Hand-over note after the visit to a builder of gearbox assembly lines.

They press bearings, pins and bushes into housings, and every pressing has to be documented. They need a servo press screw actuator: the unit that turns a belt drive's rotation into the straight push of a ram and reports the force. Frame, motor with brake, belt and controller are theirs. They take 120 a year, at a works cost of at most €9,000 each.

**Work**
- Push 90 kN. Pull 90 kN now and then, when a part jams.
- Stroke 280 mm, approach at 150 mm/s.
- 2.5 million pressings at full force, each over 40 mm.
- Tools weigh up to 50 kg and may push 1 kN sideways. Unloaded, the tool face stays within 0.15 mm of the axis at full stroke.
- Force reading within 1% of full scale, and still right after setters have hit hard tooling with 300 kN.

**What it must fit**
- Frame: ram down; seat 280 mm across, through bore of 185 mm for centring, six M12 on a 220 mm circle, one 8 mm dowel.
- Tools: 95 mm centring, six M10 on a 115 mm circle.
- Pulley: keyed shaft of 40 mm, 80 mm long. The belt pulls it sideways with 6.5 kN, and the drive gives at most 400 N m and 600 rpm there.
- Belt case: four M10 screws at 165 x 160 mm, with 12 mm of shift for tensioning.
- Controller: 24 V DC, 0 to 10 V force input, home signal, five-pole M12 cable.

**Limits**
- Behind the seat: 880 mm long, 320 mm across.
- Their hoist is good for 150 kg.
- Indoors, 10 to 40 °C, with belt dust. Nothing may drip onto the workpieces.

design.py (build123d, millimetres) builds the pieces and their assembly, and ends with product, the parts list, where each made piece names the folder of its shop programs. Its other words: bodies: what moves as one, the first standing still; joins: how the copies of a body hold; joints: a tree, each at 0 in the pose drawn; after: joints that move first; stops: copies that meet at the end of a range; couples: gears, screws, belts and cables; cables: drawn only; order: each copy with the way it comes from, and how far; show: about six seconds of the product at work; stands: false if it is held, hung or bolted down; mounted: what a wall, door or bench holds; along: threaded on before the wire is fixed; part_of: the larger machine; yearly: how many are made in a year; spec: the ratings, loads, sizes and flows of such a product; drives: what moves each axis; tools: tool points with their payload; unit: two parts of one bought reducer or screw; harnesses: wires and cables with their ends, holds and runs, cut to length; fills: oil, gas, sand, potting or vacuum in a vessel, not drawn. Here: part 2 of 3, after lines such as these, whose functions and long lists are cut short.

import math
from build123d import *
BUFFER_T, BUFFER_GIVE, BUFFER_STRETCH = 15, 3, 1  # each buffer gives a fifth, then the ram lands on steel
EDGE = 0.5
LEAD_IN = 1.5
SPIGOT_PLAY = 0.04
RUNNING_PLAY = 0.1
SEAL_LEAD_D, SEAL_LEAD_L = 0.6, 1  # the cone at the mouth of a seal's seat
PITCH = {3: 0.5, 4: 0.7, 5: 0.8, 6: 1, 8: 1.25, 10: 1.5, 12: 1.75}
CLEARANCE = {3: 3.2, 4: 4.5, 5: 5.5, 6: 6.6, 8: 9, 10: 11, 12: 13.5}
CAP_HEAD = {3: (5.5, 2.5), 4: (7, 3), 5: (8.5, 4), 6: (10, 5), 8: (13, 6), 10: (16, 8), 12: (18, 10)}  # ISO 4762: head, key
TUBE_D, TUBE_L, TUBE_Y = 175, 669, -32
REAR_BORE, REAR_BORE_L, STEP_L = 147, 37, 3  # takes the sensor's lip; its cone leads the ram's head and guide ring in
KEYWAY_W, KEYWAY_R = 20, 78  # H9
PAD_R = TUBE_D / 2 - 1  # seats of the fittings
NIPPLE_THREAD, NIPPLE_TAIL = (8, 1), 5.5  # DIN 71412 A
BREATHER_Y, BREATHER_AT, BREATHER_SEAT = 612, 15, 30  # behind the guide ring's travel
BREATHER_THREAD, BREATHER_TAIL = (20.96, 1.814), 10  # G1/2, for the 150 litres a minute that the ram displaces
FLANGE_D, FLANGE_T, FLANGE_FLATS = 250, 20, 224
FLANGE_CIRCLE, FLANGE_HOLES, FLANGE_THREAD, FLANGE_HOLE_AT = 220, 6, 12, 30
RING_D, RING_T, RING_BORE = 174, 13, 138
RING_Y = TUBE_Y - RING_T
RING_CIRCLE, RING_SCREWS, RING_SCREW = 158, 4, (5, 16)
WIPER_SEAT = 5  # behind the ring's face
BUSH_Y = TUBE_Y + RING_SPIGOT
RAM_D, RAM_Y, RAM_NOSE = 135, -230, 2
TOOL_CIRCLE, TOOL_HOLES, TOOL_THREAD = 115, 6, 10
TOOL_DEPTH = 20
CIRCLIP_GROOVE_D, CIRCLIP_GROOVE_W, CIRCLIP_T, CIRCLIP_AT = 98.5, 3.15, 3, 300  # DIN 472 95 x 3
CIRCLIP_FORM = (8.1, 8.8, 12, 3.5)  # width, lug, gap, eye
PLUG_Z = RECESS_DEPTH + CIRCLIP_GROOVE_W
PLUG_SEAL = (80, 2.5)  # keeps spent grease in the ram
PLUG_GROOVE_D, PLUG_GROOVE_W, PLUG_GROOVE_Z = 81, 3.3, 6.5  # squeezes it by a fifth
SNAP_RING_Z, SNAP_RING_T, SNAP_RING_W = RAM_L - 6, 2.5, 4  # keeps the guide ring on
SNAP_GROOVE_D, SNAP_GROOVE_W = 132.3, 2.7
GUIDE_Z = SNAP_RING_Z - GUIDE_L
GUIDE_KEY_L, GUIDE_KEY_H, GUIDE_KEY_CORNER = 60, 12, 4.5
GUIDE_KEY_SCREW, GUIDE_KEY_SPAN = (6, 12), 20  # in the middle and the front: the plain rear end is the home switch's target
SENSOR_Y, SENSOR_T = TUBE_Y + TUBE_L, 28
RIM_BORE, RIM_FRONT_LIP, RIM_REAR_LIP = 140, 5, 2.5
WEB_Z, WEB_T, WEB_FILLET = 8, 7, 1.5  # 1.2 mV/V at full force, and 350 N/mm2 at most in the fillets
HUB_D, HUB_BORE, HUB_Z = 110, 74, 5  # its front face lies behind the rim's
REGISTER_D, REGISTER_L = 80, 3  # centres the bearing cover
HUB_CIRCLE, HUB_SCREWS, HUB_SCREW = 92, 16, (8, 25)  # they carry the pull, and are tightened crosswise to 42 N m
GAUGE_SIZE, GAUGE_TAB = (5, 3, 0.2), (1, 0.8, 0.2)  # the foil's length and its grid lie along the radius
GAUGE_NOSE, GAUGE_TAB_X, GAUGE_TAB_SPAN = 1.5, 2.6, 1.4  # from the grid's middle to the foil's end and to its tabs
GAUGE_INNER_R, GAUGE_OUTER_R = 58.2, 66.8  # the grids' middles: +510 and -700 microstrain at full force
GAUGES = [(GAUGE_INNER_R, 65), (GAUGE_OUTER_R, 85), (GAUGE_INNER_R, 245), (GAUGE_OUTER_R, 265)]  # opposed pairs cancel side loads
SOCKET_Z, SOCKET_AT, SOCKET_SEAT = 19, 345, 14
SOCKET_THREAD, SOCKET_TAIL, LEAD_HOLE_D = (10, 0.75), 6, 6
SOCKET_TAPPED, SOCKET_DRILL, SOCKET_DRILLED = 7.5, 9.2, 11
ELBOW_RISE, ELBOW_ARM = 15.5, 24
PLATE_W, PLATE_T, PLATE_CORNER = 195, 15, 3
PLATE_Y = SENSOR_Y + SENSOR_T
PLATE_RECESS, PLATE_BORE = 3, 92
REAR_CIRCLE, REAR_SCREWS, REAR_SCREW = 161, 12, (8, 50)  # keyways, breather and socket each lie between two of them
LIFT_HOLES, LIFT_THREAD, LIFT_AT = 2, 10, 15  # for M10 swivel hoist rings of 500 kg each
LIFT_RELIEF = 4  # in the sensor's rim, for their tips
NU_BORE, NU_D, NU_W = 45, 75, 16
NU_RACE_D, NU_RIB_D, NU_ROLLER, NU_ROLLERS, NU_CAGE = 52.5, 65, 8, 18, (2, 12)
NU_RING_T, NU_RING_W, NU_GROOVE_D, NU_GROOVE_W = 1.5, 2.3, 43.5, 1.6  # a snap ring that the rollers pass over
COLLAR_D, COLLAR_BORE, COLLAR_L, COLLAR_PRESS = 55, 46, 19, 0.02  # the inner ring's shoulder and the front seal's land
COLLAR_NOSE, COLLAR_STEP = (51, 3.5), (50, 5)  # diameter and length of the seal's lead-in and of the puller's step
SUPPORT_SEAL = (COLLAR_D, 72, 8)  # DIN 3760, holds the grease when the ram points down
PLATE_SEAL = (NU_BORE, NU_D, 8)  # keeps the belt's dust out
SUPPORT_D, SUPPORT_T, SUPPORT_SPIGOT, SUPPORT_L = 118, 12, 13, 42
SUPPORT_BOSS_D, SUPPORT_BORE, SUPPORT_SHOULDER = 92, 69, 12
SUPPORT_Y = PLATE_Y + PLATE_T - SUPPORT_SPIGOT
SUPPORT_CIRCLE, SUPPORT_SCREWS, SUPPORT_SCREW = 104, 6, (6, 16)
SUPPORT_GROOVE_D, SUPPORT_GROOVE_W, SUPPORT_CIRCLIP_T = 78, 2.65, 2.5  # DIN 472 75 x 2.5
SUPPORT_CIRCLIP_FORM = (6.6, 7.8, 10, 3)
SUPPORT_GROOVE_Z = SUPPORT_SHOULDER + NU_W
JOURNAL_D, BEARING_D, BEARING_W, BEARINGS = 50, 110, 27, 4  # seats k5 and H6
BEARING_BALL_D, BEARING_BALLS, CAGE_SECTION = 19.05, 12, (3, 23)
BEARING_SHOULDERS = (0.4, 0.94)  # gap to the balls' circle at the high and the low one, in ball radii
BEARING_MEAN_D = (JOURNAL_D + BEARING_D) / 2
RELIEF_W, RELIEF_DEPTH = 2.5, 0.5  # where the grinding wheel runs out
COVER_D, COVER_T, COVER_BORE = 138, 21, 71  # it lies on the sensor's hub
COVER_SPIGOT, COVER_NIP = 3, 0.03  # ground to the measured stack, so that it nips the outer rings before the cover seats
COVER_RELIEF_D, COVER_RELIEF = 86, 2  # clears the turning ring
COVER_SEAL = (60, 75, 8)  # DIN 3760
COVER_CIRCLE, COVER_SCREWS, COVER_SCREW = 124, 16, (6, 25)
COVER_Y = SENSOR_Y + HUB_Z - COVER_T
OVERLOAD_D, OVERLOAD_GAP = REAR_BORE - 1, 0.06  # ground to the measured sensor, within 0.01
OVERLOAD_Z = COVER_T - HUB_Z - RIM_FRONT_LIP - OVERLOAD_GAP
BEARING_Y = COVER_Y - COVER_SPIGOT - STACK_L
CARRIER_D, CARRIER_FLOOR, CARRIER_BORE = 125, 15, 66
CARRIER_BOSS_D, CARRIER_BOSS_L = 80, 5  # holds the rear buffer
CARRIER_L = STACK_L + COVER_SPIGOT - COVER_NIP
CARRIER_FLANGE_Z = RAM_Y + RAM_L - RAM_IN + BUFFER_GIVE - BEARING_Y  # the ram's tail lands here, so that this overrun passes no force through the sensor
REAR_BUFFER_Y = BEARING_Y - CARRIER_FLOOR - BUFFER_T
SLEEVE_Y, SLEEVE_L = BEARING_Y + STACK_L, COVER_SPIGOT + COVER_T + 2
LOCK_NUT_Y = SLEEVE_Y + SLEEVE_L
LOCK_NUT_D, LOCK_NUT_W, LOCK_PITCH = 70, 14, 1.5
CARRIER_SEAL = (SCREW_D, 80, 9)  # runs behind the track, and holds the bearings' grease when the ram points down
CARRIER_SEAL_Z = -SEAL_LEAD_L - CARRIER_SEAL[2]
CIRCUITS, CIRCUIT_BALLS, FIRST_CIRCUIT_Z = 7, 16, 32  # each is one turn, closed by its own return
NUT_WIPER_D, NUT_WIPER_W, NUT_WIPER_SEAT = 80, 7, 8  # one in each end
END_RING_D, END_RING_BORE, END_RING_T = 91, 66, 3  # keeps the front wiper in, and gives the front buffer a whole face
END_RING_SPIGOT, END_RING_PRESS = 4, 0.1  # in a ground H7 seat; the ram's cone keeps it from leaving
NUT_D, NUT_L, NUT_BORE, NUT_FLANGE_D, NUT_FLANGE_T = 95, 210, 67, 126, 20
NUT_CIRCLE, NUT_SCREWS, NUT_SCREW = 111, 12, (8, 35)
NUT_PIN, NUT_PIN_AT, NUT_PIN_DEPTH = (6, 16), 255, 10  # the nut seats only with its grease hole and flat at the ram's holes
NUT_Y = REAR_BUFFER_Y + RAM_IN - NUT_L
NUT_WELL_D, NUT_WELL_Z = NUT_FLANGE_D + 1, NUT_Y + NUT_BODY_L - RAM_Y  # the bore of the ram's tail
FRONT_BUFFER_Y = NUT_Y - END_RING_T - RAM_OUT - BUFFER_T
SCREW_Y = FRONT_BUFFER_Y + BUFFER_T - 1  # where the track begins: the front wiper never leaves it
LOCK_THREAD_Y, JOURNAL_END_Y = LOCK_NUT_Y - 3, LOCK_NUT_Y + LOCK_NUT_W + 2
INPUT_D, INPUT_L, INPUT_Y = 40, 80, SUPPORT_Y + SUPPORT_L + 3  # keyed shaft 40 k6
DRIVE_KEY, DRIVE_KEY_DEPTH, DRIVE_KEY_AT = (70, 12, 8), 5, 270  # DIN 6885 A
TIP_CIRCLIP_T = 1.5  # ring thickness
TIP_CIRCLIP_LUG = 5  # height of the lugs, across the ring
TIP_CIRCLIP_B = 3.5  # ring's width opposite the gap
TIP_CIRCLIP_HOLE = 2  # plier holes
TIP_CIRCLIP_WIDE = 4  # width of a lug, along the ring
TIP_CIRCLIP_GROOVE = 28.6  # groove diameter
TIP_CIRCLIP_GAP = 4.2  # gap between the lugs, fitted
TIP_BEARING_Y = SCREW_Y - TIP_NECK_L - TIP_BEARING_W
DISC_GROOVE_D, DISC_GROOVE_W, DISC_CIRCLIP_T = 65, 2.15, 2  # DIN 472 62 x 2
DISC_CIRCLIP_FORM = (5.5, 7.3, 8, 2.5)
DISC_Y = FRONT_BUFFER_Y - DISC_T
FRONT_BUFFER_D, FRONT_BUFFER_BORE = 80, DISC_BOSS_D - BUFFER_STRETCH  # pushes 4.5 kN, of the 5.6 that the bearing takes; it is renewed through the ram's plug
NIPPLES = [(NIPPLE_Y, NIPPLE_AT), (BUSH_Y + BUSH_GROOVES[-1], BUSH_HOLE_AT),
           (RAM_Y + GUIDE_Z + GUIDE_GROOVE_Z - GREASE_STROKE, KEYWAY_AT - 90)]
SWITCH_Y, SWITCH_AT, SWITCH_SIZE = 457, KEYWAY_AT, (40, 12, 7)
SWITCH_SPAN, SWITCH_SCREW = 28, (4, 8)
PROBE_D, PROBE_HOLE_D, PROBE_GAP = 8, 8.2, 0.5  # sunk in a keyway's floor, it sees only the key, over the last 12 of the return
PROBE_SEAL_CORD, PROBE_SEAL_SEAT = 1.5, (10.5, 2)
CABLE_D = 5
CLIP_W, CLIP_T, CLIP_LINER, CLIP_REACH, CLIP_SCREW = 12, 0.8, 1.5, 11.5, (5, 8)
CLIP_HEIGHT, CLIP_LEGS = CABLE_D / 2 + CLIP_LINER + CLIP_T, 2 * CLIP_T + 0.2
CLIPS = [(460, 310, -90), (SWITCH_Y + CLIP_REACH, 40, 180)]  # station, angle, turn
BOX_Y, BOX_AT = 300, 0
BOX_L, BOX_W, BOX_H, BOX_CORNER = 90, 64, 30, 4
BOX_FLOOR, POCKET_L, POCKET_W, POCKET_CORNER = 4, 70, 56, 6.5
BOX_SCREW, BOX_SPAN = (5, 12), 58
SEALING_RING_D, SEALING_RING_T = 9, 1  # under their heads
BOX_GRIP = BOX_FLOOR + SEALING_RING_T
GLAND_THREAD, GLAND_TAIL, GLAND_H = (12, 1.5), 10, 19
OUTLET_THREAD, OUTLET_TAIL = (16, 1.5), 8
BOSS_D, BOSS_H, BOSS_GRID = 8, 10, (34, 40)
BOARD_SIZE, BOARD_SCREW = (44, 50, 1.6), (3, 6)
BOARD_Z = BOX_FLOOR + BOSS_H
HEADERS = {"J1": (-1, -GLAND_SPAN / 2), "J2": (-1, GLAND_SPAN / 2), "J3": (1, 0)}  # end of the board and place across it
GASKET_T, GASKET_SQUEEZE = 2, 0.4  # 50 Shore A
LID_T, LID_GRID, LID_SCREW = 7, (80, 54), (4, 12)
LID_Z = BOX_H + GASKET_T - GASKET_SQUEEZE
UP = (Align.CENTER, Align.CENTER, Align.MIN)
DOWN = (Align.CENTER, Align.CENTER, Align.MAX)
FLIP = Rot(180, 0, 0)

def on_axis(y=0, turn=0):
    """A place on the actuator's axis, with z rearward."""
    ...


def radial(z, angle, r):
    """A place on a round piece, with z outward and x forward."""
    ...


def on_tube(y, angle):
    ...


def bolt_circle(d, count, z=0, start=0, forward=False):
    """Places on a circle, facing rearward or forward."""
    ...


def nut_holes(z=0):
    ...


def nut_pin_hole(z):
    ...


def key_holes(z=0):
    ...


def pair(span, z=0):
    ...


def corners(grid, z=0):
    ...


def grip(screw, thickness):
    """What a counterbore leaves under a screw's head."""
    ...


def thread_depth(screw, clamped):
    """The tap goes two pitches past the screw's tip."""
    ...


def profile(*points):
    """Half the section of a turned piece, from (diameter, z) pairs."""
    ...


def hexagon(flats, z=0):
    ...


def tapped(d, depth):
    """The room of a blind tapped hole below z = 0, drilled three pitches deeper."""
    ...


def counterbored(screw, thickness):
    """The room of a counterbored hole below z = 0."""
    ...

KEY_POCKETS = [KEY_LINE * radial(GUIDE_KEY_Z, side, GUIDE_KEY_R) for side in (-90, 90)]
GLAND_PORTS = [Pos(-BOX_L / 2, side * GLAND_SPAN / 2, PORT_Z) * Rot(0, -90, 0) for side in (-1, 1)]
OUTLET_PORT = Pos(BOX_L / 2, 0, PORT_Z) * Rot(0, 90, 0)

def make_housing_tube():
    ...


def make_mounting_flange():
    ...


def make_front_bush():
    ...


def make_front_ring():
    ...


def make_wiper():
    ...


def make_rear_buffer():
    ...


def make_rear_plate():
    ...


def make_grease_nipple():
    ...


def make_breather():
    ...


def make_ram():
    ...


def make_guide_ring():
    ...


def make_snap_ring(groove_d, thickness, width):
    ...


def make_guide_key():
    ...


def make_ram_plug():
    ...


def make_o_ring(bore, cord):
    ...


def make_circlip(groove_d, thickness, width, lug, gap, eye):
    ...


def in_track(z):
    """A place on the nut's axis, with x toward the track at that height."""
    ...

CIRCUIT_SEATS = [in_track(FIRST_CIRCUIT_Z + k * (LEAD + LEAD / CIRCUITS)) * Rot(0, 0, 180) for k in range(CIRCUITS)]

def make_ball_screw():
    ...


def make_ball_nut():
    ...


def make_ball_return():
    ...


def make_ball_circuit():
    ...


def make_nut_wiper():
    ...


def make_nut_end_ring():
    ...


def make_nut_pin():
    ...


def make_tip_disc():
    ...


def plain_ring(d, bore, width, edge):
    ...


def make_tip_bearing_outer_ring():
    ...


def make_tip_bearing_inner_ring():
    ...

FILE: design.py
def make_tip_circlip():
    inner = TIP_CIRCLIP_GROOVE / 2  # it sits on the groove's floor
    across = TIP_CIRCLIP_GAP / 2 + TIP_CIRCLIP_WIDE / 2  # from the middle to a plier hole
    with BuildPart() as ring:
        with BuildSketch() as flat:
            with Locations((0, 0.2 * TIP_CIRCLIP_B)):
                Circle(inner + 0.8 * TIP_CIRCLIP_B)  # off centre: the ring thins towards its lugs
            with Locations((-across, -0.6 * inner), (across, -0.6 * inner)):
                Rectangle(TIP_CIRCLIP_WIDE, inner + TIP_CIRCLIP_LUG, align=(Align.CENTER, Align.MAX))
            Circle(inner + TIP_CIRCLIP_LUG, mode=Mode.INTERSECT)
            Circle(inner, mode=Mode.SUBTRACT)
            Rectangle(TIP_CIRCLIP_GAP, inner + 2 * TIP_CIRCLIP_LUG, align=(Align.CENTER, Align.MAX), mode=Mode.SUBTRACT)
            fillet(flat.vertices(), 0.15 * TIP_CIRCLIP_B)
            down = math.sqrt((inner + TIP_CIRCLIP_LUG - TIP_CIRCLIP_HOLE) ** 2 - across**2)
            with Locations((-across, -down), (across, -down)):
                Circle(TIP_CIRCLIP_HOLE / 2, mode=Mode.SUBTRACT)  # for the pliers
        extrude(amount=TIP_CIRCLIP_T)
    return ring.part


def make_front_buffer():
    with BuildPart() as buffer:
        Cylinder(FRONT_BUFFER_D / 2, BUFFER_T, align=UP)
        Hole(FRONT_BUFFER_BORE / 2)
    return buffer.part


def make_drive_key():
    with BuildPart() as key:
        with BuildSketch():
            SlotOverall(*DRIVE_KEY[:2])
        extrude(amount=DRIVE_KEY[2])
        chamfer(key.edges().filter_by(Plane.XY), EDGE)
    return key.part


# Thrust bearing unit


def bearing_ring(seat_d, side):
    """The outer (1) or inner (-1) ring. The outer ring's high shoulder lies at z = 0, and the inner ring's opposite."""
    near, far = (BEARING_MEAN_D + side * share * BEARING_BALL_D for share in BEARING_SHOULDERS[::side])
    with BuildPart() as ring:
        revolve(profile(
            (near, 0), (seat_d - 2 * side, 0), (seat_d, 1), (seat_d, BEARING_W - 1), (seat_d - 2 * side, BEARING_W),
            (far, BEARING_W), (far, BEARING_W / 2), (near, BEARING_W / 2)), Axis.Z)
        with Locations((0, 0, BEARING_W / 2)):
            Torus(BEARING_MEAN_D / 2, 0.51 * BEARING_BALL_D, mode=Mode.SUBTRACT)
    return ring.part


def make_bearing_outer_ring():
    return bearing_ring(BEARING_D, 1)


def make_bearing_inner_ring():
    return bearing_ring(JOURNAL_D, -1)


def make_bearing_ball_cage():
    with BuildPart() as cage:
        with BuildSketch(Plane.XZ):
            with Locations((BEARING_MEAN_D / 2, BEARING_W / 2)):
                Rectangle(*CAGE_SECTION)
        revolve(axis=Axis.Z)
        with Locations(*bolt_circle(BEARING_MEAN_D, BEARING_BALLS, BEARING_W / 2)):
            Sphere(BEARING_BALL_D / 2)
    return cage.part


def make_bearing_carrier():
    seal_d, boss, front, nose = CARRIER_SEAL[1], CARRIER_BOSS_D, -CARRIER_FLOOR, -CARRIER_FLOOR - CARRIER_BOSS_L
    with BuildPart() as carrier:  # z = 0 at the first bearing
        revolve(profile(
            (CARRIER_BORE, nose + EDGE), (CARRIER_BORE + 2 * EDGE, nose), (boss - 2, nose), (boss, nose + 1), (boss, front),
            (CARRIER_D - 2 * LEAD_IN, front), (CARRIER_D, front + 2 * LEAD_IN), (CARRIER_D, CARRIER_FLANGE_Z),
            (COVER_D - 2 * EDGE, CARRIER_FLANGE_Z), (COVER_D, CARRIER_FLANGE_Z + EDGE), (COVER_D, CARRIER_L - EDGE), (COVER_D - 2 * EDGE, CARRIER_L),
            (BEARING_D + 2 * EDGE, CARRIER_L), (BEARING_D, CARRIER_L - 1), (BEARING_D, 0),
            (seal_d + SEAL_LEAD_D, 0), (seal_d, -SEAL_LEAD_L), (seal_d, CARRIER_SEAL_Z), (CARRIER_BORE, CARRIER_SEAL_Z)), Axis.Z)
        Cylinder(BEARING_D / 2 + RELIEF_DEPTH, RELIEF_W, align=UP, mode=Mode.SUBTRACT)
        with Locations(*bolt_circle(COVER_CIRCLE, COVER_SCREWS, CARRIER_L)):
            add(tapped(COVER_SCREW[0], thread_depth(COVER_SCREW, grip(COVER_SCREW, COVER_T))), mode=Mode.SUBTRACT)
    return carrier.part


def make_bearing_cover():
    spigot, register, nose, end = BEARING_D - SPIGOT_PLAY, REGISTER_D - SPIGOT_PLAY, -COVER_SPIGOT, COVER_T + REGISTER_L
    seal_d, seal_z = COVER_SEAL[1], COVER_T - COVER_SEAL[2] - EDGE
    with BuildPart() as cover:  # z = 0 at the carrier's mouth
        revolve(profile(
            (COVER_BORE, nose + COVER_RELIEF), (COVER_RELIEF_D, nose + COVER_RELIEF), (COVER_RELIEF_D, nose), (spigot - 2 * EDGE, nose),
            (spigot, nose + EDGE), (spigot, 0), (OVERLOAD_D - 2 * LEAD_IN, 0), (OVERLOAD_D, LEAD_IN), (OVERLOAD_D, OVERLOAD_Z), (COVER_D, OVERLOAD_Z),
            (COVER_D, COVER_T - EDGE), (COVER_D - 2 * EDGE, COVER_T), (register, COVER_T), (register, end - EDGE), (register - 2 * EDGE, end),
            (seal_d + SEAL_LEAD_D, end), (seal_d, end - SEAL_LEAD_L), (seal_d, seal_z), (COVER_BORE, seal_z)), Axis.Z)
        with Locations(*bolt_circle(COVER_CIRCLE, COVER_SCREWS, COVER_T)):
            add(counterbored(COVER_SCREW, COVER_T), mode=Mode.SUBTRACT)
        with Locations(*bolt_circle(HUB_CIRCLE, HUB_SCREWS, COVER_T)):
            add(tapped(HUB_SCREW[0], thread_depth(HUB_SCREW, grip(HUB_SCREW, SENSOR_T - HUB_Z))), mode=Mode.SUBTRACT)
    return cover.part


def make_spacer_sleeve():
    d, bore = COVER_SEAL[0], JOURNAL_D + SPIGOT_PLAY
    with BuildPart() as sleeve:  # the seal's lead-in lies at z = 0
        revolve(profile(
            (bore, EDGE), (bore + 2 * EDGE, 0), (d - LEAD_IN, 0), (d, 2), (d, SLEEVE_L - EDGE), (d - 2 * EDGE, SLEEVE_L),
            (bore + 2 * EDGE, SLEEVE_L), (bore, SLEEVE_L - EDGE)), Axis.Z)
    return sleeve.part


def make_lock_nut():
    with BuildPart() as nut:
        Cylinder(LOCK_NUT_D / 2, LOCK_NUT_W, align=UP)
        chamfer(nut.edges().group_by(Axis.Z)[0], 3)
        Hole(JOURNAL_D / 2)
        with PolarLocations(LOCK_NUT_D / 2, 3, 60):  # for a hook spanner
            Box(5, 6, LOCK_NUT_W, align=UP, mode=Mode.SUBTRACT)
        with Locations(*[radial(8, 120 * k, LOCK_NUT_D / 2) for k in range(3)]):  # its sunk locking screws
            Cylinder(3, 2, mode=Mode.SUBTRACT)
            Cylinder(1.5, 4, mode=Mode.SUBTRACT)
    return nut.part


def make_shaft_seal(shaft, outside, width):
    """Its air side lies on z = 0, and its lip faces the grease at +z."""
    with BuildPart() as seal:
        revolve(profile(
            (shaft + 3.5, 0), (outside - 1, 0), (outside, 0.8), (outside, width - 0.8), (outside - 1, width), (outside - 4, width),
            (outside - 4, 2.2), (shaft + 5.5, 2.2), (shaft + 5.5, width - 0.5), (shaft + 3.5, width - 0.5), (shaft - 0.2, 0.72 * width), (shaft + 3.3, 2.2)), Axis.Z)
    return seal.part


# Support of the input shaft


def make_support_flange():
    spigot, seat, back = PLATE_BORE - SPIGOT_PLAY, NU_D, SUPPORT_SPIGOT + SUPPORT_T
    seal_d, seal_z = SUPPORT_SEAL[1], SUPPORT_SEAL[2] + EDGE
    with BuildPart() as flange:
        revolve(profile(
            (seal_d, SEAL_LEAD_L), (seal_d + SEAL_LEAD_D, 0), (spigot - 2 * EDGE, 0), (spigot, LEAD_IN), (spigot, SUPPORT_SPIGOT),
            (SUPPORT_D - 2 * EDGE, SUPPORT_SPIGOT), (SUPPORT_D, SUPPORT_SPIGOT + EDGE), (SUPPORT_D, back - EDGE), (SUPPORT_D - 2 * EDGE, back),
            (SUPPORT_BOSS_D, back), (SUPPORT_BOSS_D, SUPPORT_L - EDGE), (SUPPORT_BOSS_D - 2 * EDGE, SUPPORT_L),
            (seat + 2 * EDGE, SUPPORT_L), (seat, SUPPORT_L - SEAL_LEAD_L), (seat, SUPPORT_SHOULDER),
            (SUPPORT_BORE, SUPPORT_SHOULDER), (SUPPORT_BORE, seal_z), (seal_d, seal_z)), Axis.Z)
        with Locations((0, 0, SUPPORT_SHOULDER)):
            Cylinder(seat / 2 + RELIEF_DEPTH, RELIEF_W, align=UP, mode=Mode.SUBTRACT)
        with Locations((0, 0, SUPPORT_GROOVE_Z)):
            Cylinder(SUPPORT_GROOVE_D / 2, SUPPORT_GROOVE_W, align=UP, mode=Mode.SUBTRACT)
        with Locations(*bolt_circle(SUPPORT_CIRCLE, SUPPORT_SCREWS, back)):
            add(counterbored(SUPPORT_SCREW, SUPPORT_T), mode=Mode.SUBTRACT)
    return flange.part


def make_shaft_collar():
    bore, step_d, step_z = COLLAR_BORE - COLLAR_PRESS, COLLAR_STEP[0], COLLAR_L - COLLAR_STEP[1]
    with BuildPart() as collar:  # z = 0 at the inner ring
        revolve(profile(
            (bore, EDGE), (bore + 2 * EDGE, 0), (COLLAR_NOSE[0], 0), (COLLAR_D, COLLAR_NOSE[1]), (COLLAR_D, step_z),
            (step_d + 2 * EDGE, step_z), (step_d, step_z + EDGE), (step_d, COLLAR_L - EDGE), (step_d - 2 * EDGE, COLLAR_L),
            (bore + 2 * EDGE, COLLAR_L), (bore, COLLAR_L - EDGE)), Axis.Z)
    return collar.part


def make_roller_bearing_outer_ring():
    circle = NU_RACE_D + NU_ROLLER + RUNNING_PLAY
    with BuildPart() as ring:  # its two ribs keep the rollers and their cage
        add(plain_ring(NU_D, NU_RIB_D, NU_W, 1))
        with BuildSketch(Plane.XZ):
            with Locations((circle / 2, NU_W / 2)):
                Rectangle(*NU_CAGE)
        revolve(axis=Axis.Z)
        with Locations(*bolt_circle(circle, NU_ROLLERS, NU_W / 2)):
            Cylinder(NU_ROLLER / 2, NU_ROLLER)
    return ring.part


def make_roller_bearing_inner_ring():
    return plain_ring(NU_RACE_D, NU_BORE, NU_W, 0.6)


# Force sensor


def make_force_sensor():
    lip, register_z, web_back, end = REAR_BORE - SPIGOT_PLAY, HUB_Z + REGISTER_L + EDGE, WEB_Z + WEB_T, SENSOR_T + RIM_REAR_LIP
    with BuildPart() as sensor:
        revolve(profile(
            (HUB_BORE, register_z), (REGISTER_D, register_z), (REGISTER_D, HUB_Z + EDGE), (REGISTER_D + 2 * EDGE, HUB_Z),
            (HUB_D - 2 * EDGE, HUB_Z), (HUB_D, HUB_Z + EDGE), (HUB_D, WEB_Z), (RIM_BORE, WEB_Z), (RIM_BORE, -RIM_FRONT_LIP),
            (lip - 2 * EDGE, -RIM_FRONT_LIP), (lip, EDGE - RIM_FRONT_LIP), (lip, 0), (TUBE_D - 2 * EDGE, 0), (TUBE_D, EDGE),
            (TUBE_D, SENSOR_T - EDGE), (TUBE_D - 2 * EDGE, SENSOR_T), (lip, SENSOR_T), (lip, end - EDGE), (lip - 2 * EDGE, end),
            (RIM_BORE, end), (RIM_BORE, web_back), (HUB_D, web_back), (HUB_D, SENSOR_T), (HUB_BORE, SENSOR_T)), Axis.Z)
        web_edges = sensor.edges().filter_by(GeomType.CIRCLE).filter_by_position(Axis.Z, WEB_Z - 0.1, web_back + 0.1)
        fillet([edge for edge in web_edges if edge.radius > HUB_CIRCLE / 2], WEB_FILLET)
        with PolarLocations(REAR_CIRCLE / 2, REAR_SCREWS):
            Hole(CLEARANCE[REAR_SCREW[0]] / 2)
        with Locations(*bolt_circle(REAR_CIRCLE, LIFT_HOLES, SENSOR_T, LIFT_AT)):
            Cylinder(CLEARANCE[LIFT_THREAD] / 2, LIFT_RELIEF, align=DOWN, mode=Mode.SUBTRACT)
        with Locations(*bolt_circle(HUB_CIRCLE, HUB_SCREWS, SENSOR_T)):
            add(counterbored(HUB_SCREW, SENSOR_T), mode=Mode.SUBTRACT)
        with Locations(radial(SOCKET_Z, SOCKET_AT, PAD_R)):
            Cylinder(SOCKET_SEAT / 2, 2, align=UP, mode=Mode.SUBTRACT)
            Cylinder(SOCKET_THREAD[0] / 2, SOCKET_TAPPED, align=DOWN, mode=Mode.SUBTRACT)
            Cylinder(SOCKET_DRILL / 2, SOCKET_DRILLED, align=DOWN, mode=Mode.SUBTRACT)
            Cylinder(LEAD_HOLE_D / 2, PAD_R - RIM_BORE / 2 + WEB_FILLET, align=DOWN, mode=Mode.SUBTRACT)
    return sensor.part


def make_strain_gauge():
    with BuildPart() as gauge:  # its grid lies on the origin, and measures along x
        with Locations((GAUGE_SIZE[0] / 2 - GAUGE_NOSE, 0)):
            Box(*GAUGE_SIZE, align=UP)
        with Locations((GAUGE_TAB_X, 0, GAUGE_SIZE[2])), GridLocations(0, GAUGE_TAB_SPAN, 1, 2):
            Box(*GAUGE_TAB, align=UP)
    return gauge.part


def make_sensor_socket():
    d = SOCKET_THREAD[0]
    with BuildPart() as socket:
        revolve(profile((0, -SOCKET_TAIL), (d, -SOCKET_TAIL), (d, 0), (13, 0), (13, 2.6), (12.2, 3), (8, 3), (8, -4), (5.4, -4), (5.4, 2.5), (0, 2.5)), Axis.Z)
    return socket.part


def make_sensor_plug():
    with BuildPart() as plug:  # z = 0 at its socket's seat
        revolve(profile(
            (0, 3), (5.6, 3), (5.6, -3.5), (8, -3.5), (8, 3), (10, 3), (10, 7.5), (12.5, 7.5), (12.5, ELBOW_RISE + 6.5), (0, ELBOW_RISE + 6.5)), Axis.Z)
        fillet(plug.edges().filter_by(GeomType.CIRCLE).sort_by(Axis.Z)[-1], 1)
        with BuildSketch(Plane.YZ):
            with Locations((0, ELBOW_RISE)):
                Circle(5)
        extrude(amount=ELBOW_ARM)
    return plug.part


# Home switch and amplifier


def make_home_switch():
    tip = KEYWAY_R + PROBE_GAP - PAD_R
    with BuildPart() as switch:
        with BuildSketch():
            RectangleRounded(*SWITCH_SIZE[:2], 3)
        extrude(amount=SWITCH_SIZE[2])
        fillet(switch.edges().group_by(Axis.Z)[-1], 1)
        revolve(profile((0, 0), (PROBE_D, 0), (PROBE_D, tip + LEAD_IN), (PROBE_D - 2 * EDGE, tip), (0, tip)), Axis.Z)
        with Locations(*pair(SWITCH_SPAN, SWITCH_SIZE[2])):
            add(counterbored(SWITCH_SCREW, SWITCH_SIZE[2]), mode=Mode.SUBTRACT)
    return switch.part


def make_clip_band():
    r, bend, leg_z, end = CLIP_HEIGHT - CLIP_T / 2, 1.5 + CLIP_T / 2, CLIP_LEGS - CLIP_T / 2, CLIP_REACH + CLIP_W / 2
    fall = math.degrees(math.asin((CLIP_HEIGHT - leg_z - bend) / (r + bend)))
    bend_x = (r + bend) * math.cos(math.radians(fall))
    with BuildPart() as band:  # the cable runs along y above the origin
        with BuildLine(Plane.XZ) as path:
            Line((end, CLIP_T / 2), (0, CLIP_T / 2))
            CenterArc((0, CLIP_HEIGHT), r, -90, -270 - fall)
            CenterArc((bend_x, leg_z + bend), bend, 180 - fall, 90 + fall)
            Line((bend_x, leg_z), (end, leg_z))
        with BuildSketch(Plane(origin=(end, 0, CLIP_T / 2), x_dir=(0, 1, 0), z_dir=(-1, 0, 0))):
            Rectangle(CLIP_W, CLIP_T)
        sweep(path=path.line)
        with Locations((CLIP_REACH, 0)):
            Hole(5.3 / 2)
        fillet(band.edges().filter_by(Axis.Z).group_by(Axis.X)[-1], 0.4 * CLIP_W)
    return band.part


def make_clip_liner():
    with BuildPart() as liner:
        with BuildSketch(Plane.YZ) as channel:  # a channel that grips the band's edges
            with Locations((0, CLIP_LINER / 2)):
                Rectangle(CLIP_W + 2.4, CLIP_LINER + 2 * CLIP_T)
            with Locations((0, CLIP_T / 2)):
                Rectangle(CLIP_W + 0.1, CLIP_T + 0.1, mode=Mode.SUBTRACT)
            with Locations((0, -0.5)):
                Rectangle(CLIP_W - 4, 1.2, mode=Mode.SUBTRACT)
        extrude(amount=3.62)
        revolve(channel.sketch, Axis((0, 0, CLIP_HEIGHT), (0, 1, 0)), 272)
        split(bisect_by=Plane.XY)
    return liner.part


def make_amplifier_box():
    end_wall = (BOX_L - POCKET_L) / 2
    with BuildPart() as box:
        with BuildSketch():
            RectangleRounded(BOX_L, BOX_W, BOX_CORNER)
        extrude(amount=BOX_H)
        with BuildSketch(Plane.XY.offset(BOARD_Z)):
            RectangleRounded(POCKET_L, POCKET_W, POCKET_CORNER)
        extrude(amount=BOX_H, mode=Mode.SUBTRACT)
        with BuildSketch(Plane.XY.offset(BOX_FLOOR)) as well:
            Rectangle(POCKET_L, POCKET_W)
            with GridLocations(BOSS_GRID[0], POCKET_W, 2, 2):  # the board's bosses stand out from the side walls
                SlotCenterToCenter(POCKET_W - BOSS_GRID[1], BOSS_D, rotation=90, mode=Mode.SUBTRACT)
            rows = well.vertices().group_by(Axis.Y)
            fillet(rows[0] + rows[-1], POCKET_CORNER)
        extrude(amount=BOSS_H, mode=Mode.SUBTRACT)
        with Locations(*corners(BOSS_GRID, BOARD_Z)):
            add(tapped(BOARD_SCREW[0], thread_depth(BOARD_SCREW, BOARD_SIZE[2])), mode=Mode.SUBTRACT)
        with Locations(*corners(LID_GRID, BOX_H)):
            add(tapped(LID_SCREW[0], thread_depth(LID_SCREW, grip(LID_SCREW, LID_T) + GASKET_T)), mode=Mode.SUBTRACT)
        with Locations(*pair(BOX_SPAN)):
            Hole(CLEARANCE[BOX_SCREW[0]] / 2)
        with Locations(*GLAND_PORTS):
            Cylinder(GLAND_THREAD[0] / 2, end_wall, align=DOWN, mode=Mode.SUBTRACT)
        with Locations(OUTLET_PORT):
            Cylinder(OUTLET_THREAD[0] / 2, end_wall, align=DOWN, mode=Mode.SUBTRACT)
    return box.part


def make_sealing_ring():
    with BuildPart() as ring:
        Cylinder(SEALING_RING_D / 2, SEALING_RING_T, align=UP)
        Hole(BOX_SCREW[0] / 2 + RUNNING_PLAY)
    return ring.part


def make_amplifier_lid():
    with BuildPart() as lid:
        with BuildSketch():
            RectangleRounded(BOX_L, BOX_W, BOX_CORNER)
        extrude(amount=LID_T)
        chamfer(lid.edges().group_by(Axis.Z)[-1], EDGE)
        with Locations(*corners(LID_GRID, LID_T)):
            add(counterbored(LID_SCREW, LID_T), mode=Mode.SUBTRACT)
    return lid.part


def make_lid_gasket():
    with BuildPart() as gasket:
        with BuildSketch():
            RectangleRounded(BOX_L, BOX_W, BOX_CORNER)
            RectangleRounded(POCKET_L, POCKET_W, POCKET_CORNER, mode=Mode.SUBTRACT)
            with GridLocations(*LID_GRID, 2, 2):
                Circle(CLEARANCE[LID_SCREW[0]] / 2, mode=Mode.SUBTRACT)
        extrude(amount=GASKET_T)
    return gasket.part


def make_amplifier_board():
    with BuildPart() as board:
        Box(*BOARD_SIZE, align=UP)
        with GridLocations(*BOSS_GRID, 2, 2):
            Hole(CLEARANCE[BOARD_SCREW[0]] / 2)
    return board.part


def make_cable_gland():
    d = GLAND_THREAD[0]
    with BuildPart() as gland:  # as tightened on its cable
        revolve(profile((0, -GLAND_TAIL), (d - 1.4, -GLAND_TAIL), (d, 0.7 - GLAND_TAIL), (d, 5.6), (13.4, 5.6), (13.4, GLAND_H), (0, GLAND_H)), Axis.Z)
        fillet(gland.edges().filter_by(GeomType.CIRCLE).sort_by(Axis.Z)[-1], 3)
        extrude(hexagon(14), amount=4.6)
        extrude(hexagon(14, 5.6), amount=6.5)
        Hole(CABLE_D / 2)
    return gland.part


def make_outlet_connector():
    d = OUTLET_THREAD[0]
    with BuildPart() as connector:  # M12 x 1, A coded, five pins
        revolve(profile((0, -OUTLET_TAIL), (d - 1.4, -OUTLET_TAIL), (d, 0.7 - OUTLET_TAIL), (d, 0), (12, 4), (12, 14.5), (11, 15), (0, 15)), Axis.Z)
        extrude(hexagon(19), amount=4)
        with Locations((0, 0, 5)):
            Cylinder(4.1, 10, align=UP, mode=Mode.SUBTRACT)
            with Locations(Pos(), *bolt_circle(5, 4, start=45)):
                Cylinder(0.5, 7, align=UP)
            with Locations((3.9, 0)):  # the key
                Box(1, 1.2, 9, align=UP)
    return connector.part


def make_outlet_cap():
    with BuildPart() as cap:  # stays on until the controller's cable is plugged in
        Cylinder(7.5, 14, align=UP)
        chamfer(cap.edges().group_by(Axis.Z)[-1], 1)
        Cylinder(6, 12, align=UP, mode=Mode.SUBTRACT)
    return cap.part


def make_cap_screw(d, length):
    head, key = CAP_HEAD[d]
    with BuildPart() as screw:
        revolve(profile((0, -length), (0.8 * d, -length), (d, 0.1 * d - length), (d, 0), (head, 0), (head, 0.9 * d), (head - 0.2 * d, d), (0, d)), Axis.Z)
        extrude(hexagon(key, d), amount=-0.55 * d, mode=Mode.SUBTRACT)
    return screw.part


RAM = on_axis(RAM_Y)
NUT = on_axis(NUT_Y)
SENSOR = on_axis(SENSOR_Y)
SUPPORT = on_axis(SUPPORT_Y)
ROLLER_BEARING = SUPPORT * Pos(0, 0, SUPPORT_SHOULDER)
SOCKET = on_tube(SENSOR_Y + SOCKET_Z, SOCKET_AT)
SWITCH = on_tube(SWITCH_Y, SWITCH_AT)
BOX = on_tube(BOX_Y, BOX_AT)
KEY_SEATS = [RAM * pocket for pocket in KEY_POCKETS]
CLIP_SEATS = [on_tube(y, angle) * Rot(0, 0, turn) * Pos(-CLIP_REACH, 0, 0) for y, angle, turn in CLIPS]
GAUGE_SEATS = [on_axis(SENSOR_Y + WEB_Z + WEB_T, angle) * Pos(r, 0, 0) * Rot(0, 0, 180 * (r == GAUGE_OUTER_R)) for r, angle in GAUGES]  # tabs toward the web's middle
# Three bearings in tandem take the pressing force: 233 kN, or 12 million turns at full force.
# The last stands back to back with them and takes the pull: at full force, with a static safety of 2, for 1.3 million turns.
BEARING_SEATS = [on_axis(BEARING_Y + k * BEARING_W) * FLIP for k in range(1, BEARINGS)] + [on_axis(SLEEVE_Y - BEARING_W)]

if __name__ == "__main__":
    outer_ring, inner_ring, cage = make_bearing_outer_ring(), make_bearing_inner_ring(), make_bearing_ball_cage()
    guide_key, gauge, gland, sealing_ring = make_guide_key(), make_strain_gauge(), make_cable_gland(), make_sealing_ring()
    clip_band, clip_liner, nipple = make_clip_band(), make_clip_liner(), make_grease_nipple()
    circuit, ball_return, nut_wiper = make_ball_circuit(), make_ball_return(), make_nut_wiper()

    def screws(size, base, places):
        screw = make_cap_screw(*size)
        return [base * place * screw for place in places]

    assembly = Compound(children=[
        on_axis(TUBE_Y) * make_housing_tube(),  # Housing tube-1
        on_axis() * make_mounting_flange(),  # Mounting flange-1
        on_axis(BUSH_Y) * make_front_bush(),  # Front bush-1
        on_axis(RING_Y) * make_front_ring(),  # Front ring-1
        on_axis(RING_Y + WIPER_SEAT) * make_wiper(),  # Wiper-1
        *screws(RING_SCREW, on_axis(TUBE_Y), bolt_circle(RING_CIRCLE, RING_SCREWS, -grip(RING_SCREW, RING_T), forward=True)),  # Front ring screw
        *[on_tube(*place) * nipple for place in NIPPLES],  # Grease nipple
        on_tube(BREATHER_Y, BREATHER_AT) * make_breather(),  # Breather-1
        on_axis(PLATE_Y) * make_rear_plate(),  # Rear plate-1
        *screws(REAR_SCREW, on_axis(PLATE_Y), bolt_circle(REAR_CIRCLE, REAR_SCREWS, grip(REAR_SCREW, PLATE_T))),  # Rear plate screw
        SUPPORT * make_support_flange(),  # Support flange-1
        ROLLER_BEARING * make_roller_bearing_outer_ring(),  # Roller bearing outer ring-1
        ROLLER_BEARING * make_roller_bearing_inner_ring(),  # Roller bearing inner ring-1
        ROLLER_BEARING * FLIP * make_shaft_collar(),  # Shaft collar-1
        ROLLER_BEARING * Pos(0, 0, NU_W) * make_snap_ring(NU_GROOVE_D, NU_RING_T, NU_RING_W),  # Shaft snap ring-1
        SUPPORT * Pos(0, 0, SUPPORT_GROOVE_Z) * make_circlip(SUPPORT_GROOVE_D, SUPPORT_CIRCLIP_T, *SUPPORT_CIRCLIP_FORM),  # Support circlip-1
        SUPPORT * Pos(0, 0, EDGE) * make_shaft_seal(*SUPPORT_SEAL),  # Support seal-1
        SUPPORT * Pos(0, 0, SUPPORT_L - EDGE) * FLIP * make_shaft_seal(*PLATE_SEAL),  # Plate seal-1
        *screws(SUPPORT_SCREW, SUPPORT, bolt_circle(SUPPORT_CIRCLE, SUPPORT_SCREWS, SUPPORT_SPIGOT + grip(SUPPORT_SCREW, SUPPORT_T))),  # Support screw
        on_axis(REAR_BUFFER_Y) * make_rear_buffer(),  # Rear buffer-1
        RAM * make_ram(),  # Ram-1
        RAM * Pos(0, 0, GUIDE_Z) * make_guide_ring(),  # Guide ring-1
        RAM * Pos(0, 0, SNAP_RING_Z) * make_snap_ring(SNAP_GROOVE_D, SNAP_RING_T, SNAP_RING_W),  # Snap ring-1
        *[seat * guide_key for seat in KEY_SEATS],  # Guide key
        *[s for seat in KEY_SEATS for s in screws(GUIDE_KEY_SCREW, seat, key_holes(grip(GUIDE_KEY_SCREW, GUIDE_KEY_H)))],  # Guide key screw
        RAM * Pos(0, 0, PLUG_Z) * make_ram_plug(),  # Ram plug-1
        RAM * Pos(0, 0, PLUG_Z + PLUG_GROOVE_Z + PLUG_GROOVE_W / 2) * make_o_ring(*PLUG_SEAL),  # Plug seal-1
        on_axis(RAM_Y + PLUG_Z - CIRCLIP_T, CIRCLIP_AT) * make_circlip(CIRCLIP_GROOVE_D, CIRCLIP_T, *CIRCLIP_FORM),  # Circlip-1
        on_axis(SCREW_Y) * make_ball_screw(),  # Ball screw-1
        NUT * make_ball_nut(),  # Ball nut-1
        *[NUT * seat * ball_return for seat in CIRCUIT_SEATS],  # Ball return
        *[NUT * seat * circuit for seat in CIRCUIT_SEATS],  # Ball circuit
        *[NUT * in_track(z) * nut_wiper for z in (NUT_L - NUT_WIPER_SEAT, END_RING_SPIGOT)],  # Nut wiper
        NUT * Pos(0, 0, -END_RING_T) * make_nut_end_ring(),  # Nut end ring-1
        RAM * nut_pin_hole(NUT_WELL_Z - NUT_PIN_DEPTH) * make_nut_pin(),  # Nut pin-1
        *screws(NUT_SCREW, NUT, nut_holes(NUT_L)),  # Nut flange screw
        on_axis(FRONT_BUFFER_Y) * make_front_buffer(),  # Front buffer-1
        on_axis(DISC_Y) * make_tip_disc(),  # Tip disc-1
        on_axis(TIP_BEARING_Y) * make_tip_bearing_outer_ring(),  # Tip bearing outer ring-1
        on_axis(TIP_BEARING_Y) * make_tip_bearing_inner_ring(),  # Tip bearing inner ring-1
        on_axis(TIP_BEARING_Y - DISC_CIRCLIP_T) * make_circlip(DISC_GROOVE_D, DISC_CIRCLIP_T, *DISC_CIRCLIP_FORM),  # Disc circlip-1
        on_axis(TIP_BEARING_Y - TIP_CIRCLIP_T) * make_tip_circlip(),  # Tip circlip-1
        on_axis() * radial(INPUT_Y + INPUT_L / 2, DRIVE_KEY_AT, INPUT_D / 2 - DRIVE_KEY_DEPTH) * make_drive_key(),  # Drive key-1
        *[seat * outer_ring for seat in BEARING_SEATS],  # Bearing outer ring
        *[seat * inner_ring for seat in BEARING_SEATS],  # Bearing inner ring
        *[seat * cage for seat in BEARING_SEATS],  # Bearing ball cage
        on_axis(BEARING_Y) * make_bearing_carrier(),  # Bearing carrier-1
        on_axis(COVER_Y) * make_bearing_cover(),  # Bearing cover-1
        on_axis(COVER_Y + COVER_T - EDGE) * FLIP * make_shaft_seal(*COVER_SEAL),  # Cover seal-1
        *screws(COVER_SCREW, on_axis(COVER_Y), bolt_circle(COVER_CIRCLE, COVER_SCREWS, grip(COVER_SCREW, COVER_T))),  # Cover screw
        on_axis(BEARING_Y + CARRIER_SEAL_Z) * make_shaft_seal(*CARRIER_SEAL),  # Carrier seal-1
        on_axis(SLEEVE_Y) * make_spacer_sleeve(),  # Spacer sleeve-1
        on_axis(LOCK_NUT_Y) * make_lock_nut(),  # Lock nut-1
        SENSOR * make_force_sensor(),  # Force sensor-1
        *screws(HUB_SCREW, SENSOR, bolt_circle(HUB_CIRCLE, HUB_SCREWS, grip(HUB_SCREW, SENSOR_T))),  # Hub screw
        *[seat * gauge for seat in GAUGE_SEATS],  # Strain gauge
        SOCKET * make_sensor_socket(),  # Sensor socket-1
        SOCKET * make_sensor_plug(),  # Sensor plug-1
        SWITCH * make_home_switch(),  # Home switch-1
        SWITCH * Pos(0, 0, PROBE_SEAL_CORD / 2 - PROBE_SEAL_SEAT[1]) * make_o_ring(PROBE_D, PROBE_SEAL_CORD),  # Probe seal-1
        *screws(SWITCH_SCREW, SWITCH, pair(SWITCH_SPAN, grip(SWITCH_SCREW, SWITCH_SIZE[2]))),  # Switch screw
        *[seat * clip_band for seat in CLIP_SEATS],  # Clip band
        *[seat * clip_liner for seat in CLIP_SEATS],  # Clip liner
        *[s for seat in CLIP_SEATS for s in screws(CLIP_SCREW, seat, [Pos(CLIP_REACH, 0, CLIP_LEGS)])],  # Clip screw
        BOX * make_amplifier_box(),  # Amplifier box-1
        *[BOX * place * sealing_ring for place in pair(BOX_SPAN, BOX_FLOOR)],  # Sealing ring
        *screws(BOX_SCREW, BOX, pair(BOX_SPAN, BOX_GRIP)),  # Box screw
        BOX * Pos(0, 0, BOARD_Z) * make_amplifier_board(),  # Amplifier board-1
        *screws(BOARD_SCREW, BOX, corners(BOSS_GRID, BOARD_Z + BOARD_SIZE[2])),  # Board screw
        *[BOX * port * gland for port in GLAND_PORTS],  # Cable gland
        BOX * OUTLET_PORT * make_outlet_connector(),  # Outlet connector-1
        BOX * OUTLET_PORT * Pos(0, 0, 4) * make_outlet_cap(),  # Outlet cap-1
        BOX * Pos(0, 0, BOX_H) * make_lid_gasket(),  # Lid gasket-1
        BOX * Pos(0, 0, LID_Z) * make_amplifier_lid(),  # Amplifier lid-1
        *screws(LID_SCREW, BOX, corners(LID_GRID, LID_Z + grip(LID_SCREW, LID_T))),  # Lid screw
    ])


def point(place, x=0, y=0, z=0):
    return [round(v, 3) for v in (place * Pos(x, y, z)).position]


def way(place, x=0, y=0, z=0):
    return [round(v, 5) for v in (place * Pos(x, y, z)).position - place.position]


def copies(name, count):
    return [f"{name}-{k + 1}" for k in range(count)]


def made(name, material, finish, **more):
    return {name: {"folder": name.lower().replace(" ", "_"), "material": material, "finish": finish, **more}}


def bought(name, material, finish, grams, **more):
    return {"bought": name, "material": material, "finish": finish, "grams": grams, **more}


def cap_screw(size):
    return {"bought": "ISO4762 M{}x{}".format(*size), "finish": "blackened steel"}


def thread(male, d, pitch, start, end, place=Pos()):
    return {"male": male, "d": d, "pitch": pitch, "from": point(place, z=start), "to": point(place, z=end)}


def put(names, side, travel):
    return {"put": [names] if isinstance(names, str) else names, "from": side, "travel": travel}


def in_groove(angle, height=4):
    """A place over the middle of the sensor's web."""
    return on_axis(SENSOR_Y + WEB_Z + WEB_T + height, angle) * Pos((HUB_D + RIM_BORE) / 4, 0, 0)


def clip_hold(k):
    return {"by": f"Clip liner-{k + 1}", "at": point(CLIP_SEATS[k], z=CLIP_HEIGHT), "along": way(CLIP_SEATS[k], y=1)}


def gland_hold(k):
    return {"by": f"Cable gland-{k + 1}", "at": point(BOX * GLAND_PORTS[k], z=(GLAND_H - GLAND_TAIL) / 2), "along": FRONT}


def header(ref):
    """A side-entry header of the amplifier board. Its plug goes onto the cores once they are through the wall."""
    return {"board": "Amplifier board-1", "ref": ref, "out": way(BOX, x=HEADERS[ref][0]), "fitted_in_place": True}


# The inner gauges, 1 and 3, stretch under the pressing force, and the outer ones shorten.
BRIDGE = [("EXC", "red", ("g2.2", "g3.2")), ("SIG_P", "green", ("g1.2", "g2.1")), ("SIG_N", "white", ("g3.1", "g4.2")), ("GND", "black", ("g1.1", "g4.1"))]
HOME_CORES = [("+24V", "brown", 0.02), ("HOME", "black", 0.01), ("GND", "blue", 0.02)]
OUTLET = [("VIN", "brown", 0.07), ("FORCE", "white", 0.005), ("GND", "blue", 0.07), ("HOME", "black", 0.01), ("CAL", "grey", 0.005)]
FRONT, REAR, BOX_SIDE = [0, -1, 0], [0, 1, 0], way(BOX, z=1)
# The ratings are worked out, and have to be ordered; the preloaded balls are drawn with a trace of play
BALL_SCREW_SET = "ball screw and flanged nut 63 x 20, ground, 7 circuits, conformity 0.52, preloaded, thread 560, ends machined, 230 kN dynamic, 560 kN static"
NUT_SET = ["Ball nut-1", *copies("Ball return", CIRCUITS), *copies("Ball circuit", CIRCUITS), *copies("Nut wiper", 2)]
THRUST_BEARING = "angular contact thrust ball bearing for high-load ball screws, 50 x 110 x 27, 60 deg, matched, 108 kN dynamic, 198 kN static"
NU1009 = "cylindrical roller bearing NU1009 C3, 45 x 75 x 16, 44 kN"
P_CLIP = "P-clip 5 mm, band 12 wide, rubber-lined steel, M5"
JOURNAL_TRAVEL = INPUT_Y + INPUT_L - REAR_BUFFER_Y + 10

product = {
    "name": "Servo press screw actuator, 100 kN, 330 mm stroke",
    "yearly": 120,
    "part_of": "servo press",
    "stands": False,
    "mounted": ["Mounting flange-1"],
    "pieces": {
        **made("Housing tube", "structural steel S355", "#f1eedb paint", inside="bright steel"),
        **made("Mounting flange", "structural steel S355", "#b3a79b steel",  # only its seating face is bare; rim and back are painted with the tube
               threads=[thread(False, FLANGE_THREAD, PITCH[FLANGE_THREAD], 0, FLANGE_T, hole) for hole in bolt_circle(FLANGE_CIRCLE, FLANGE_HOLES, start=FLANGE_HOLE_AT)]),
        **made("Front bush", "bronze CuSn12", "bronze"),
        **made("Front buffer", "rubber PU", "black rubber"),
        **made("Front ring", "steel C45", "blackened steel"),
        **made("Rear plate", "steel C45", "blackened steel",
               threads=[thread(False, LIFT_THREAD, PITCH[LIFT_THREAD], 0, PLATE_T, hole) for hole in bolt_circle(REAR_CIRCLE, LIFT_HOLES, start=LIFT_AT)]),
        **made("Support flange", "steel C45", "blackened steel"),
        **made("Shaft collar", "alloy steel 42CrMo4", "ground steel"),
        **made("Ram", "alloy steel 42CrMo4", "chrome",
               threads=[thread(False, TOOL_THREAD, PITCH[TOOL_THREAD], 0, TOOL_DEPTH, hole) for hole in bolt_circle(TOOL_CIRCLE, TOOL_HOLES)]),
        **made("Guide ring", "bronze CuSn12", "bronze"),
        **made("Guide key", "bronze CuSn12", "bronze"),
        **made("Ram plug", "steel C45", "grey steel"),
        **made("Nut end ring", "steel C45", "blackened steel"),
        **made("Tip disc", "bronze CuSn12", "bronze"),
        **made("Bearing carrier", "alloy steel 42CrMo4", "bright steel"),
        **made("Bearing cover", "steel C45", "blackened steel"),
        **made("Rear buffer", "rubber PU", "black rubber"),
        **made("Spacer sleeve", "alloy steel 42CrMo4", "ground steel"),
        **made("Force sensor", "alloy steel 42CrMo4", "blackened steel"),
        **made("Amplifier box", "aluminium 6061-T6", "light grey paint"),
        **made("Amplifier lid", "aluminium 6061-T6", "light grey paint"),
        **made("Lid gasket", "rubber NBR", "black rubber"),
        **made("Amplifier board", "FR4", "green"),
        "Ball screw": bought(BALL_SCREW_SET, "alloy steel 42CrMo4, track and lands 58 to 60 HRC", "ground steel", 15900,
                             threads=[thread(True, JOURNAL_D, LOCK_PITCH, LOCK_THREAD_Y - SCREW_Y, JOURNAL_END_Y - SCREW_Y)]),
        "Ball nut": bought(BALL_SCREW_SET, "bearing steel, track 58 to 60 HRC", "grey steel", 4770),
        "Ball return": bought(BALL_SCREW_SET, "case-hardening steel 16MnCr5", "blackened steel", 79),
        "Ball circuit": bought(BALL_SCREW_SET, "bearing steel 100Cr6", "chrome", 135),
        "Nut wiper": bought(BALL_SCREW_SET, "PA6", "black plastic", 19),
        "Bearing outer ring": bought(THRUST_BEARING, "bearing steel 100Cr6", "ground steel", 485),
        "Bearing inner ring": bought(THRUST_BEARING, "bearing steel 100Cr6", "ground steel", 275),
        "Bearing ball cage": bought(THRUST_BEARING, "bearing steel 100Cr6", "chrome", 360),
        "Roller bearing outer ring": bought(NU1009, "bearing steel 100Cr6 ring and rolling elements, cage", "ground steel", 195),
        "Roller bearing inner ring": bought(NU1009, "bearing steel 100Cr6", "ground steel", 70),
        "Tip bearing outer ring": {"bought": "BEARING 6206"},
        "Tip bearing inner ring": {"bought": "BEARING 6206"},
        "Lock nut": bought("precision lock nut M50 x 1.5, 70 x 14, radial screws", "alloy steel 42CrMo4", "blackened steel", 195,
                           threads=[thread(False, JOURNAL_D, LOCK_PITCH, 0, LOCK_NUT_W)]),
        "Cover seal": bought("rotary shaft seal 60 x 75 x 8, type A, nbr", "rubber", "black rubber", 28),
        "Carrier seal": bought("rotary shaft seal 63 x 80 x 9, type A, nbr", "rubber", "black rubber", 36),
        "Support seal": bought("rotary shaft seal 55 x 72 x 8, type A, nbr", "rubber", "black rubber", 30),
        "Plate seal": bought("rotary shaft seal 45 x 75 x 8, type A, nbr", "rubber", "black rubber", 44),
        "Wiper": bought("rod wiper 135 x 145 x 7/10, polyurethane in a steel case", "rubber PU", "black rubber", 45),
        "Circlip": bought("bore circlip DIN 472 95 x 3, groove 98.5 x 3.15", "spring steel", "blackened spring steel", 40),
        "Support circlip": bought("bore circlip DIN 472 75 x 2.5, groove 78 x 2.65", "spring steel", "blackened spring steel", 20),
        "Disc circlip": bought("bore circlip DIN 472 62 x 2, groove 65 x 2.15", "spring steel", "blackened spring steel", 12),
        "Tip circlip": bought("shaft circlip DIN 471 30 x 1.5, groove 28.6 x 1.6", "spring steel", "blackened spring steel", 3.2),
        "Shaft snap ring": bought("flat-wire snap ring for shafts SW 45 x 1.5, groove 43.5 x 1.6", "spring steel", "oiled spring steel", 3.8),
        "Nut pin": {"bought": "ISO2338 {}x{}".format(*NUT_PIN)},
        "Plug seal": {"bought": "ORING {}x{}".format(*PLUG_SEAL), "material": "rubber NBR"},
        "Snap ring": bought("flat-wire snap ring for shafts SW 135 x 2.5, groove 132.3 x 2.7", "spring steel", "oiled spring steel", 33),
        "Drive key": bought("parallel key DIN6885 A 12 x 8 x 70, steel C45", "steel C45", "bright steel", 51),
        "Grease nipple": bought("grease nipple M8x1, DIN 71412 A, straight", "zinc steel", "zinc steel", 4.4, threads=[thread(True, *NIPPLE_THREAD, -NIPPLE_TAIL, 0)]),
        "Breather": bought("breather vent G1/2, sintered bronze", "brass", "brass", 38, threads=[thread(True, *BREATHER_THREAD, -BREATHER_TAIL, 0)]),
        "Strain gauge": bought("foil strain gauge 350 ohm, encapsulated, with leads", "polyimide", "#b8742a plastic", 0.02),
        # The socket, the glands and the outlet each come with a rubber ring under the collar, which is not drawn
        "Sensor socket": bought("M8 panel socket, 4 pins, screw-in, with leads, 30 V, 3 A", "brass, nickel plated", "nickel", 5,
                                threads=[thread(True, *SOCKET_THREAD, -SOCKET_TAIL, 0), thread(False, 8, 1, -4, 3)]),
        "Sensor plug": bought("M8 angled cable plug, 4 pins, screened, 30 V, 3 A", "pa66", "black plastic", 7, threads=[thread(True, 8, 1, -3.5, 3)]),
        "Home switch": bought("inductive proximity sensor, flange mount, probe 8, flush, 2 mm on all metals (factor 1), PNP 24 V 0.2 A, with cable", "pbt", "#f2c81e plastic", 12),
        "Probe seal": {"bought": f"ORING {PROBE_D}x{PROBE_SEAL_CORD}", "material": "rubber NBR"},
        "Sealing ring": bought("flat sealing ring DIN 7603 5 x 9 x 1, aluminium, for M5", "aluminium 1050-H14", "aluminium", 0.11),
        "Clip band": bought(P_CLIP, "zinc steel", "zinc steel", 4.2),
        "Clip liner": bought(P_CLIP, "rubber", "black rubber", 0.6),
        "Cable gland": bought("long-thread EMC gland M12 x 1.5 x 10, nickel-plated brass, for cable of 5 mm, IP68", "brass", "nickel", 18, threads=[thread(True, *GLAND_THREAD, -GLAND_TAIL, 0)]),
        "Outlet connector": bought("M12 panel connector, male, 5 pins, screw-in M16 x 1.5, with leads, 60 V, 4 A", "brass, nickel plated", "nickel", 20,
                                   threads=[thread(True, *OUTLET_THREAD, -OUTLET_TAIL, 0), thread(True, 12, 1, 4, 15)]),
        "Outlet cap": bought("M12 protective screw cap for male connectors", "pa66", "black plastic", 1.2, threads=[thread(False, 12, 1, 0, 12)]),
        "Front ring screw": cap_screw(RING_SCREW),
        "Rear plate screw": cap_screw(REAR_SCREW),
        "Support screw": cap_screw(SUPPORT_SCREW),
        "Guide key screw": cap_screw(GUIDE_KEY_SCREW),
        "Nut flange screw": cap_screw(NUT_SCREW),
        "Cover screw": cap_screw(COVER_SCREW),
        "Hub screw": cap_screw(HUB_SCREW),
        "Switch screw": cap_screw(SWITCH_SCREW),
        "Clip screw": {**cap_screw(CLIP_SCREW), "finish": "zinc steel"},
        "Box screw": cap_screw(BOX_SCREW),
        "Board screw": cap_screw(BOARD_SCREW),
        "Lid screw": {**cap_screw(LID_SCREW), "finish": "zinc steel"},
    },
